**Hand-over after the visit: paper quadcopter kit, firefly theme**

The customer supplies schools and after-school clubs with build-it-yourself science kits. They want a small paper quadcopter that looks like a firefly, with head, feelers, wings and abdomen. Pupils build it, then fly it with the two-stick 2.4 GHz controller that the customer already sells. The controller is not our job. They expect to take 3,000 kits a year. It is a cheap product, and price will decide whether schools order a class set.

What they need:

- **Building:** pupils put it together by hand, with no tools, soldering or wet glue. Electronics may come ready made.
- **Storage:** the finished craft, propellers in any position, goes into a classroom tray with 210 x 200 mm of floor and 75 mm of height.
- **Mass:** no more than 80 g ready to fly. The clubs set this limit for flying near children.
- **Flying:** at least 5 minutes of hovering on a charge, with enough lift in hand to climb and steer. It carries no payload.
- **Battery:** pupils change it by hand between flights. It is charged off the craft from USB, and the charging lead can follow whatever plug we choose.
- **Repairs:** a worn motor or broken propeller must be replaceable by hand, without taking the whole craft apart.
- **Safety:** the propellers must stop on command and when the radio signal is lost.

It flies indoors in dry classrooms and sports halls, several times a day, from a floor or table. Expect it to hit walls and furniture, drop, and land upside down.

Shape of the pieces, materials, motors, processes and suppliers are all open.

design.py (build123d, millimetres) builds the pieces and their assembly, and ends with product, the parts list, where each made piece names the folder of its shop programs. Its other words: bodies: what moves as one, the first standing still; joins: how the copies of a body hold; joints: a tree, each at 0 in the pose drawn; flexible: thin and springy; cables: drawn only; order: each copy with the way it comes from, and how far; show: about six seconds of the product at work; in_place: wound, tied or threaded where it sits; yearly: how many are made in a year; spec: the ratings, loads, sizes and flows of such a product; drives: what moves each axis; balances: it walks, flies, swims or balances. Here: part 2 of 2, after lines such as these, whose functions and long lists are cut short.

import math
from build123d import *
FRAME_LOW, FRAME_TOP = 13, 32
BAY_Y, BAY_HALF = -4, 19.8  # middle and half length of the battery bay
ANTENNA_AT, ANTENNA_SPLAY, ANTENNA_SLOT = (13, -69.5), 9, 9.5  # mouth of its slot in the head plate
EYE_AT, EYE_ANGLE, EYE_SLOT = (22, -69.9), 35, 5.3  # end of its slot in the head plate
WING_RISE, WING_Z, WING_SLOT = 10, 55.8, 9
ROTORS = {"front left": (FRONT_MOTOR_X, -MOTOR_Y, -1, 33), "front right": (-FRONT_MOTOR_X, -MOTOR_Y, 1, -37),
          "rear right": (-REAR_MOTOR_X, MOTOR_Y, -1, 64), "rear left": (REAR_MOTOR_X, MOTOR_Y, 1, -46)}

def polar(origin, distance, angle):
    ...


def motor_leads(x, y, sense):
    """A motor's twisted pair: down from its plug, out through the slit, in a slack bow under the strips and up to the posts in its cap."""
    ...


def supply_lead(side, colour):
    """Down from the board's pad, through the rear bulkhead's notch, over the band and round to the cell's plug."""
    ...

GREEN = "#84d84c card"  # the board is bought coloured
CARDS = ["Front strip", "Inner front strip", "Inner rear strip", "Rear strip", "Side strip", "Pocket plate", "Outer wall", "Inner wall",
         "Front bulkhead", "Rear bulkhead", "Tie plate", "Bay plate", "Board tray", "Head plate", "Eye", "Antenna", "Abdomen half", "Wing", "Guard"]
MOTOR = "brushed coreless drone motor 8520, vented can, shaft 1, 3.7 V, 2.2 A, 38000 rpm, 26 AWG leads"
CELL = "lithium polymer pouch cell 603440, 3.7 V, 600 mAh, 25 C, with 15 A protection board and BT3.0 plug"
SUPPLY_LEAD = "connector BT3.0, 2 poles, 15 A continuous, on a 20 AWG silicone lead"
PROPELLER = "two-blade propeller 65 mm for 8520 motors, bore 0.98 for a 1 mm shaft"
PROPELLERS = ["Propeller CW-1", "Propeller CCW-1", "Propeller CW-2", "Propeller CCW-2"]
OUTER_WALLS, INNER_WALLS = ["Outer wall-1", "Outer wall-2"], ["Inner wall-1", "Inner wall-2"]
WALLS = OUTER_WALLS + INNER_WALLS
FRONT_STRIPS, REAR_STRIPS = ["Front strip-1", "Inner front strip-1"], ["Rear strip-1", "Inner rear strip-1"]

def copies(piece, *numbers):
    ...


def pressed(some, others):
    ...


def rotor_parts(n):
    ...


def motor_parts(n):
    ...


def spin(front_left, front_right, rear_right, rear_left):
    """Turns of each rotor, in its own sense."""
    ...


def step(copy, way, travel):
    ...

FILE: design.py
UP, DOWN, AHEAD, ASTERN, LEFT, RIGHT = (0, 0, 1), (0, 0, -1), (0, -1, 0), (0, 1, 0), (1, 0, 0), (-1, 0, 0)

product = {
    "name": "Paper firefly quadcopter",
    "yearly": 3000,
    "pieces": {
        **{name: {"folder": name.lower().replace(" ", "_"), "material": "card", "finish": GREEN} for name in CARDS},
        "Propeller CW": {"bought": f"{PROPELLER}, clockwise", "material": "PP", "finish": "black plastic", "grams": 0.4},
        "Propeller CCW": {"bought": f"{PROPELLER}, anticlockwise", "material": "PP", "finish": "black plastic", "grams": 0.4},
        "Foam pad": {"folder": "foam_pad", "material": "foam", "finish": "white foam"},
        "Cell pad": {"folder": "cell_pad", "material": "foam", "finish": "black foam"},
        "Flight board": {"folder": "flight_board", "material": "FR4", "finish": "green"},
        "Motor can": {"bought": MOTOR, "material": "steel, nickel plated", "finish": "nickel", "grams": 1.9},
        "Motor magnet": {"bought": MOTOR, "material": "neodymium magnet", "finish": "nickel", "grams": 2.2},
        "Motor bush": {"bought": MOTOR, "material": "sintered bronze", "finish": "bronze", "grams": 0.02},
        "Motor cap CW": {"bought": MOTOR, "material": "PA6", "finish": "white plastic", "grams": 0.1},
        "Motor cap CCW": {"bought": MOTOR, "material": "PA6", "finish": "#2f5f8f plastic", "grams": 0.1},
        "Motor brush": {"bought": MOTOR, "material": "phosphor bronze", "finish": "bronze", "grams": 0.01, "flexible": True},
        "Motor shaft": {"bought": MOTOR, "material": "stainless steel", "finish": "steel", "grams": 0.15},
        "Motor winding": {"bought": MOTOR, "material": "copper", "finish": "copper", "grams": 0.6},
        "Motor commutator": {"bought": MOTOR, "material": "copper on PA6", "finish": "copper", "grams": 0.05},
        "Motor socket": {"bought": "socket Molex Micro-Lock Plus 505568-0271, upright, 2 poles, 1.25 mm, 3.6 A", "material": "PA6", "finish": "white plastic", "grams": 0.16},
        "Motor plug": {"bought": "plug Molex Micro-Lock Plus 505565-0201, 2 poles, 1.25 mm, 3.6 A on 26 AWG", "material": "PA6", "finish": "white plastic", "grams": 0.08},
        "Cell": {"bought": CELL, "material": "cell in aluminium foil", "finish": "aluminium", "grams": 14.5},
        "Cell plug": {"bought": CELL, "material": "PA6", "finish": "white plastic", "grams": 0.3},
        "Cell pin": {"bought": CELL, "material": "brass", "finish": "gold", "grams": 0.1},
        "Supply socket": {"bought": SUPPLY_LEAD, "material": "PA6", "finish": "white plastic", "grams": 0.22},
        "Supply contact": {"bought": SUPPLY_LEAD, "material": "brass", "finish": "gold", "grams": 0.17},
        "Cell band": {"bought": "rubber band, 32 mm laid flat, 1.5 x 1.5", "material": "rubber NR", "finish": "black rubber", "grams": 0.14},
    },
    "bodies": {"frame": [], **{f"{name} rotor": [*rotor_parts(n), PROPELLERS[n - 1]] for n, name in enumerate(ROTORS, 1)}},
    "joins": [
        *pressed(copies("Bay plate", 1, 2, 3, 4), OUTER_WALLS),
        *pressed(["Front bulkhead-1", "Rear bulkhead-1", "Tie plate-1", *FRONT_STRIPS, "Rear strip-1", "Head plate-1"], WALLS),
        *pressed(["Inner rear strip-1"], OUTER_WALLS),  # the inner walls only sit in its notch
        *pressed(["Board tray-1"], INNER_WALLS),
        *pressed(copies("Side strip", 1, 2), FRONT_STRIPS + REAR_STRIPS),
        *pressed(copies("Pocket plate", 1, 2), FRONT_STRIPS),
        *pressed(copies("Pocket plate", 3, 4), REAR_STRIPS),
        *[join for n in (1, 2) for join in pressed([f"Guard-{n}"], ["Front strip-1", "Rear strip-1", f"Side strip-{n}"])],
        *pressed([*copies("Eye", 1, 2), *copies("Antenna", 1, 2)], ["Head plate-1"]),
        *[join for n in (1, 2) for join in pressed([f"Abdomen half-{n}", f"Wing-{n}"], [f"Outer wall-{n}", f"Inner wall-{n}"])],
        *[join for n, side in ((1, 1), (2, 2), (3, 2), (4, 1)) for join in pressed([f"Motor can-{n}"], [f"Pocket plate-{n}", f"Side strip-{side}"])],
        *[[propeller, f"Motor shaft-{n}", "press"] for n, propeller in enumerate(PROPELLERS, 1)],  # 0.02 tight all round over 3.1 mm: on with 30 N, and 5 mN m once the plastic has relaxed
        *[["Foam pad-1", other, "glue"] for other in ("Board tray-1", "Flight board-1")],  # double-sided tape
        *[[f"Motor socket-{n}", "Flight board-1", "solder"] for n in (1, 2, 3, 4)],
        *[[f"Motor plug-{n}", f"Motor socket-{n}", "press"] for n in (1, 2, 3, 4)],  # held by its latch
        ["Cell plug-1", "Cell-1", "glue"],  # soldered to the tabs and taped in by the cell's maker
        ["Supply socket-1", "Cell plug-1", "press"],  # held by its sprung contacts
        ["Cell pad-1", "Bay plate-2", "glue"],
        *[["Cell band-1", other, "tie"] for other in (*INNER_WALLS, "Front bulkhead-1", "Cell-1")],
    ],
    "joints": [{"name": name, "type": "hinge", "on": "frame", "moves": f"{name} rotor", "at": [x, y, FRAME_TOP], "axis": [0, 0, sense]}
               for name, (x, y, sense, _) in ROTORS.items()],
    # Direct drive: 0.93 mN m an ampere gives 2 mN m at 2.2 A and 25,000 rpm, and about 34 g of thrust a rotor; 3.3 A while speeding up.
    "drives": [{"joint": name, "by": [f"Motor can-{n}", f"Motor shaft-{n}"], "rated": 0.002, "peak": 0.003, "speed": 25000 * 6} for n, name in enumerate(ROTORS, 1)],
    "balances": True,
    # A hover takes 4.6 A, so a charge lasts 6 minutes.
    # VBAT: the cell, 3.7 V, 8.8 A at full throttle and 13.2 A at peak, cut off by its protection at 15 A;
    # by the 15 A BT3.0 plug and the red and black 20 AWG lead to J5 and J6 of the flight board.
    # +3V0: regulator U4 on the board, 3.0 V, 40 mA, for the controller U1, the gyro and accelerometer U2 and the radio U3.
    # Motors, 2.2 A each and 3.3 A at peak, switched by the 5 A MOSFETs Q1 to Q4 with freewheel diodes D1 to D4, each by a 3.6 A plug and its own 26 AWG pair:
    # front left J1 (red, blue), front right J2 (white, black), rear right J3 (red, blue), rear left J4 (white, black).
    # U1 reads each motor's current on its shunt, R11 to R14, holds it to 3.3 A, and stops all four if one stays at that limit for 0.3 s.
    # A short in a motor's leads or plug opens its 3.5 A fuse, F1 to F4; a jammed rotor draws too little for that, and is left to U1.
    # There are no brakes or encoders. The radio's stop command or loss of signal turns the gates off; pulling the cell's plug isolates all.
    "cables": [*[wire for x, y, sense, _ in ROTORS.values() for wire in motor_leads(x, y, sense)], supply_lead(-1, "red"), supply_lead(1, "black")],
    "order": [
        {"group": "spine", "steps": [{"put": ["Board tray-1"]}, step("Inner wall-1", LEFT, 15), step("Inner wall-2", RIGHT, 15)]},
        {"group": "electronics", "steps": [{"put": ["Flight board-1"]}, step(copies("Motor socket", 1, 2, 3, 4), DOWN, 10), step("Foam pad-1", UP, 10)]},
        {"group": "rear deck", "steps": [{"put": ["Bay plate-2"]}, step("Cell pad-1", DOWN, 10)]},
        *[{"group": f"drive {n}", "steps": [{"put": motor_parts(n)}, step(propeller, UP, 6)]} for n, propeller in enumerate(PROPELLERS, 1)],  # on the bench, with the cap backed
        {"put": ["Inner front strip-1"]},
        step("@spine", UP, 55),
        step(OUTER_WALLS, UP, 55),
        step([*REAR_STRIPS, "Rear bulkhead-1"], DOWN, 35),
        step("Tie plate-1", ASTERN, 70),
        step("Front strip-1", UP, 55),
        step([*copies("Side strip", 1, 2), *copies("Pocket plate", 1, 2, 3, 4)], UP, 30),
        step(copies("Guard", 1, 2), UP, 30),  # with a finger under each post
        step("@electronics", DOWN, 30),  # its supply lead is then pressed up into the rear bulkhead's notch
        *[step(f"@drive {n}", UP, 30) for n in (1, 2, 3, 4)],  # plug and lead first, then the can, pushed by its face down to the ledge
        step(copies("Motor plug", 1, 2, 3, 4), DOWN, 25),  # through the open bay, once each pair is laid along the deck's slot into its slit
        *[{"put": [half], "path": [[0, way * (BAY_HALF + 1), 0], [0, 0, -20]]} for half, way in (("Bay plate-1", -1), ("@rear deck", 1))],  # along the walls' lower edges into the slots' mouths
        step("Bay plate-3", AHEAD, 30),
        step("Bay plate-4", ASTERN, 30),
        step("Front bulkhead-1", DOWN, 35),
        step("Head plate-1", AHEAD, 35),
        *[step(f"Eye-{n}", (*polar((0, 0), -1, 90 - side * (90 - EYE_ANGLE)), 0), 16) for n, side in ((1, 1), (2, -1))],
        *[step(f"Antenna-{n}", (*polar((0, 0), -1, 90 + side * ANTENNA_SPLAY), 0), 35) for n, side in ((1, 1), (2, -1))],
        step(copies("Abdomen half", 1, 2), ASTERN, 30),
        step(copies("Wing", 1, 2), (0, *polar((0, 0), 1, WING_RISE)), 30),
        step(["Cell-1", "Cell plug-1", *copies("Cell pin", 1, 2)], ASTERN, 60),  # as far as the front bulkhead
        {"put": ["Cell band-1"], "in_place": "wound"},
        step(["Supply socket-1", *copies("Supply contact", 1, 2)], ASTERN, 10),
    ],
    "show": [{"move": spin(1, 1, 1, 1), "seconds": 1}, {"move": spin(6, 6, 6, 6), "seconds": 1.5, "steady": True},
             {"move": spin(12, 9, 12, 9), "seconds": 1.3, "steady": True}, {"move": spin(15, 12, 18, 15), "seconds": 1.3, "steady": True},
             {"move": spin(16, 13, 19, 16), "seconds": 1}],
    "spec": {"grams": 77, "volts": 3.7},
}
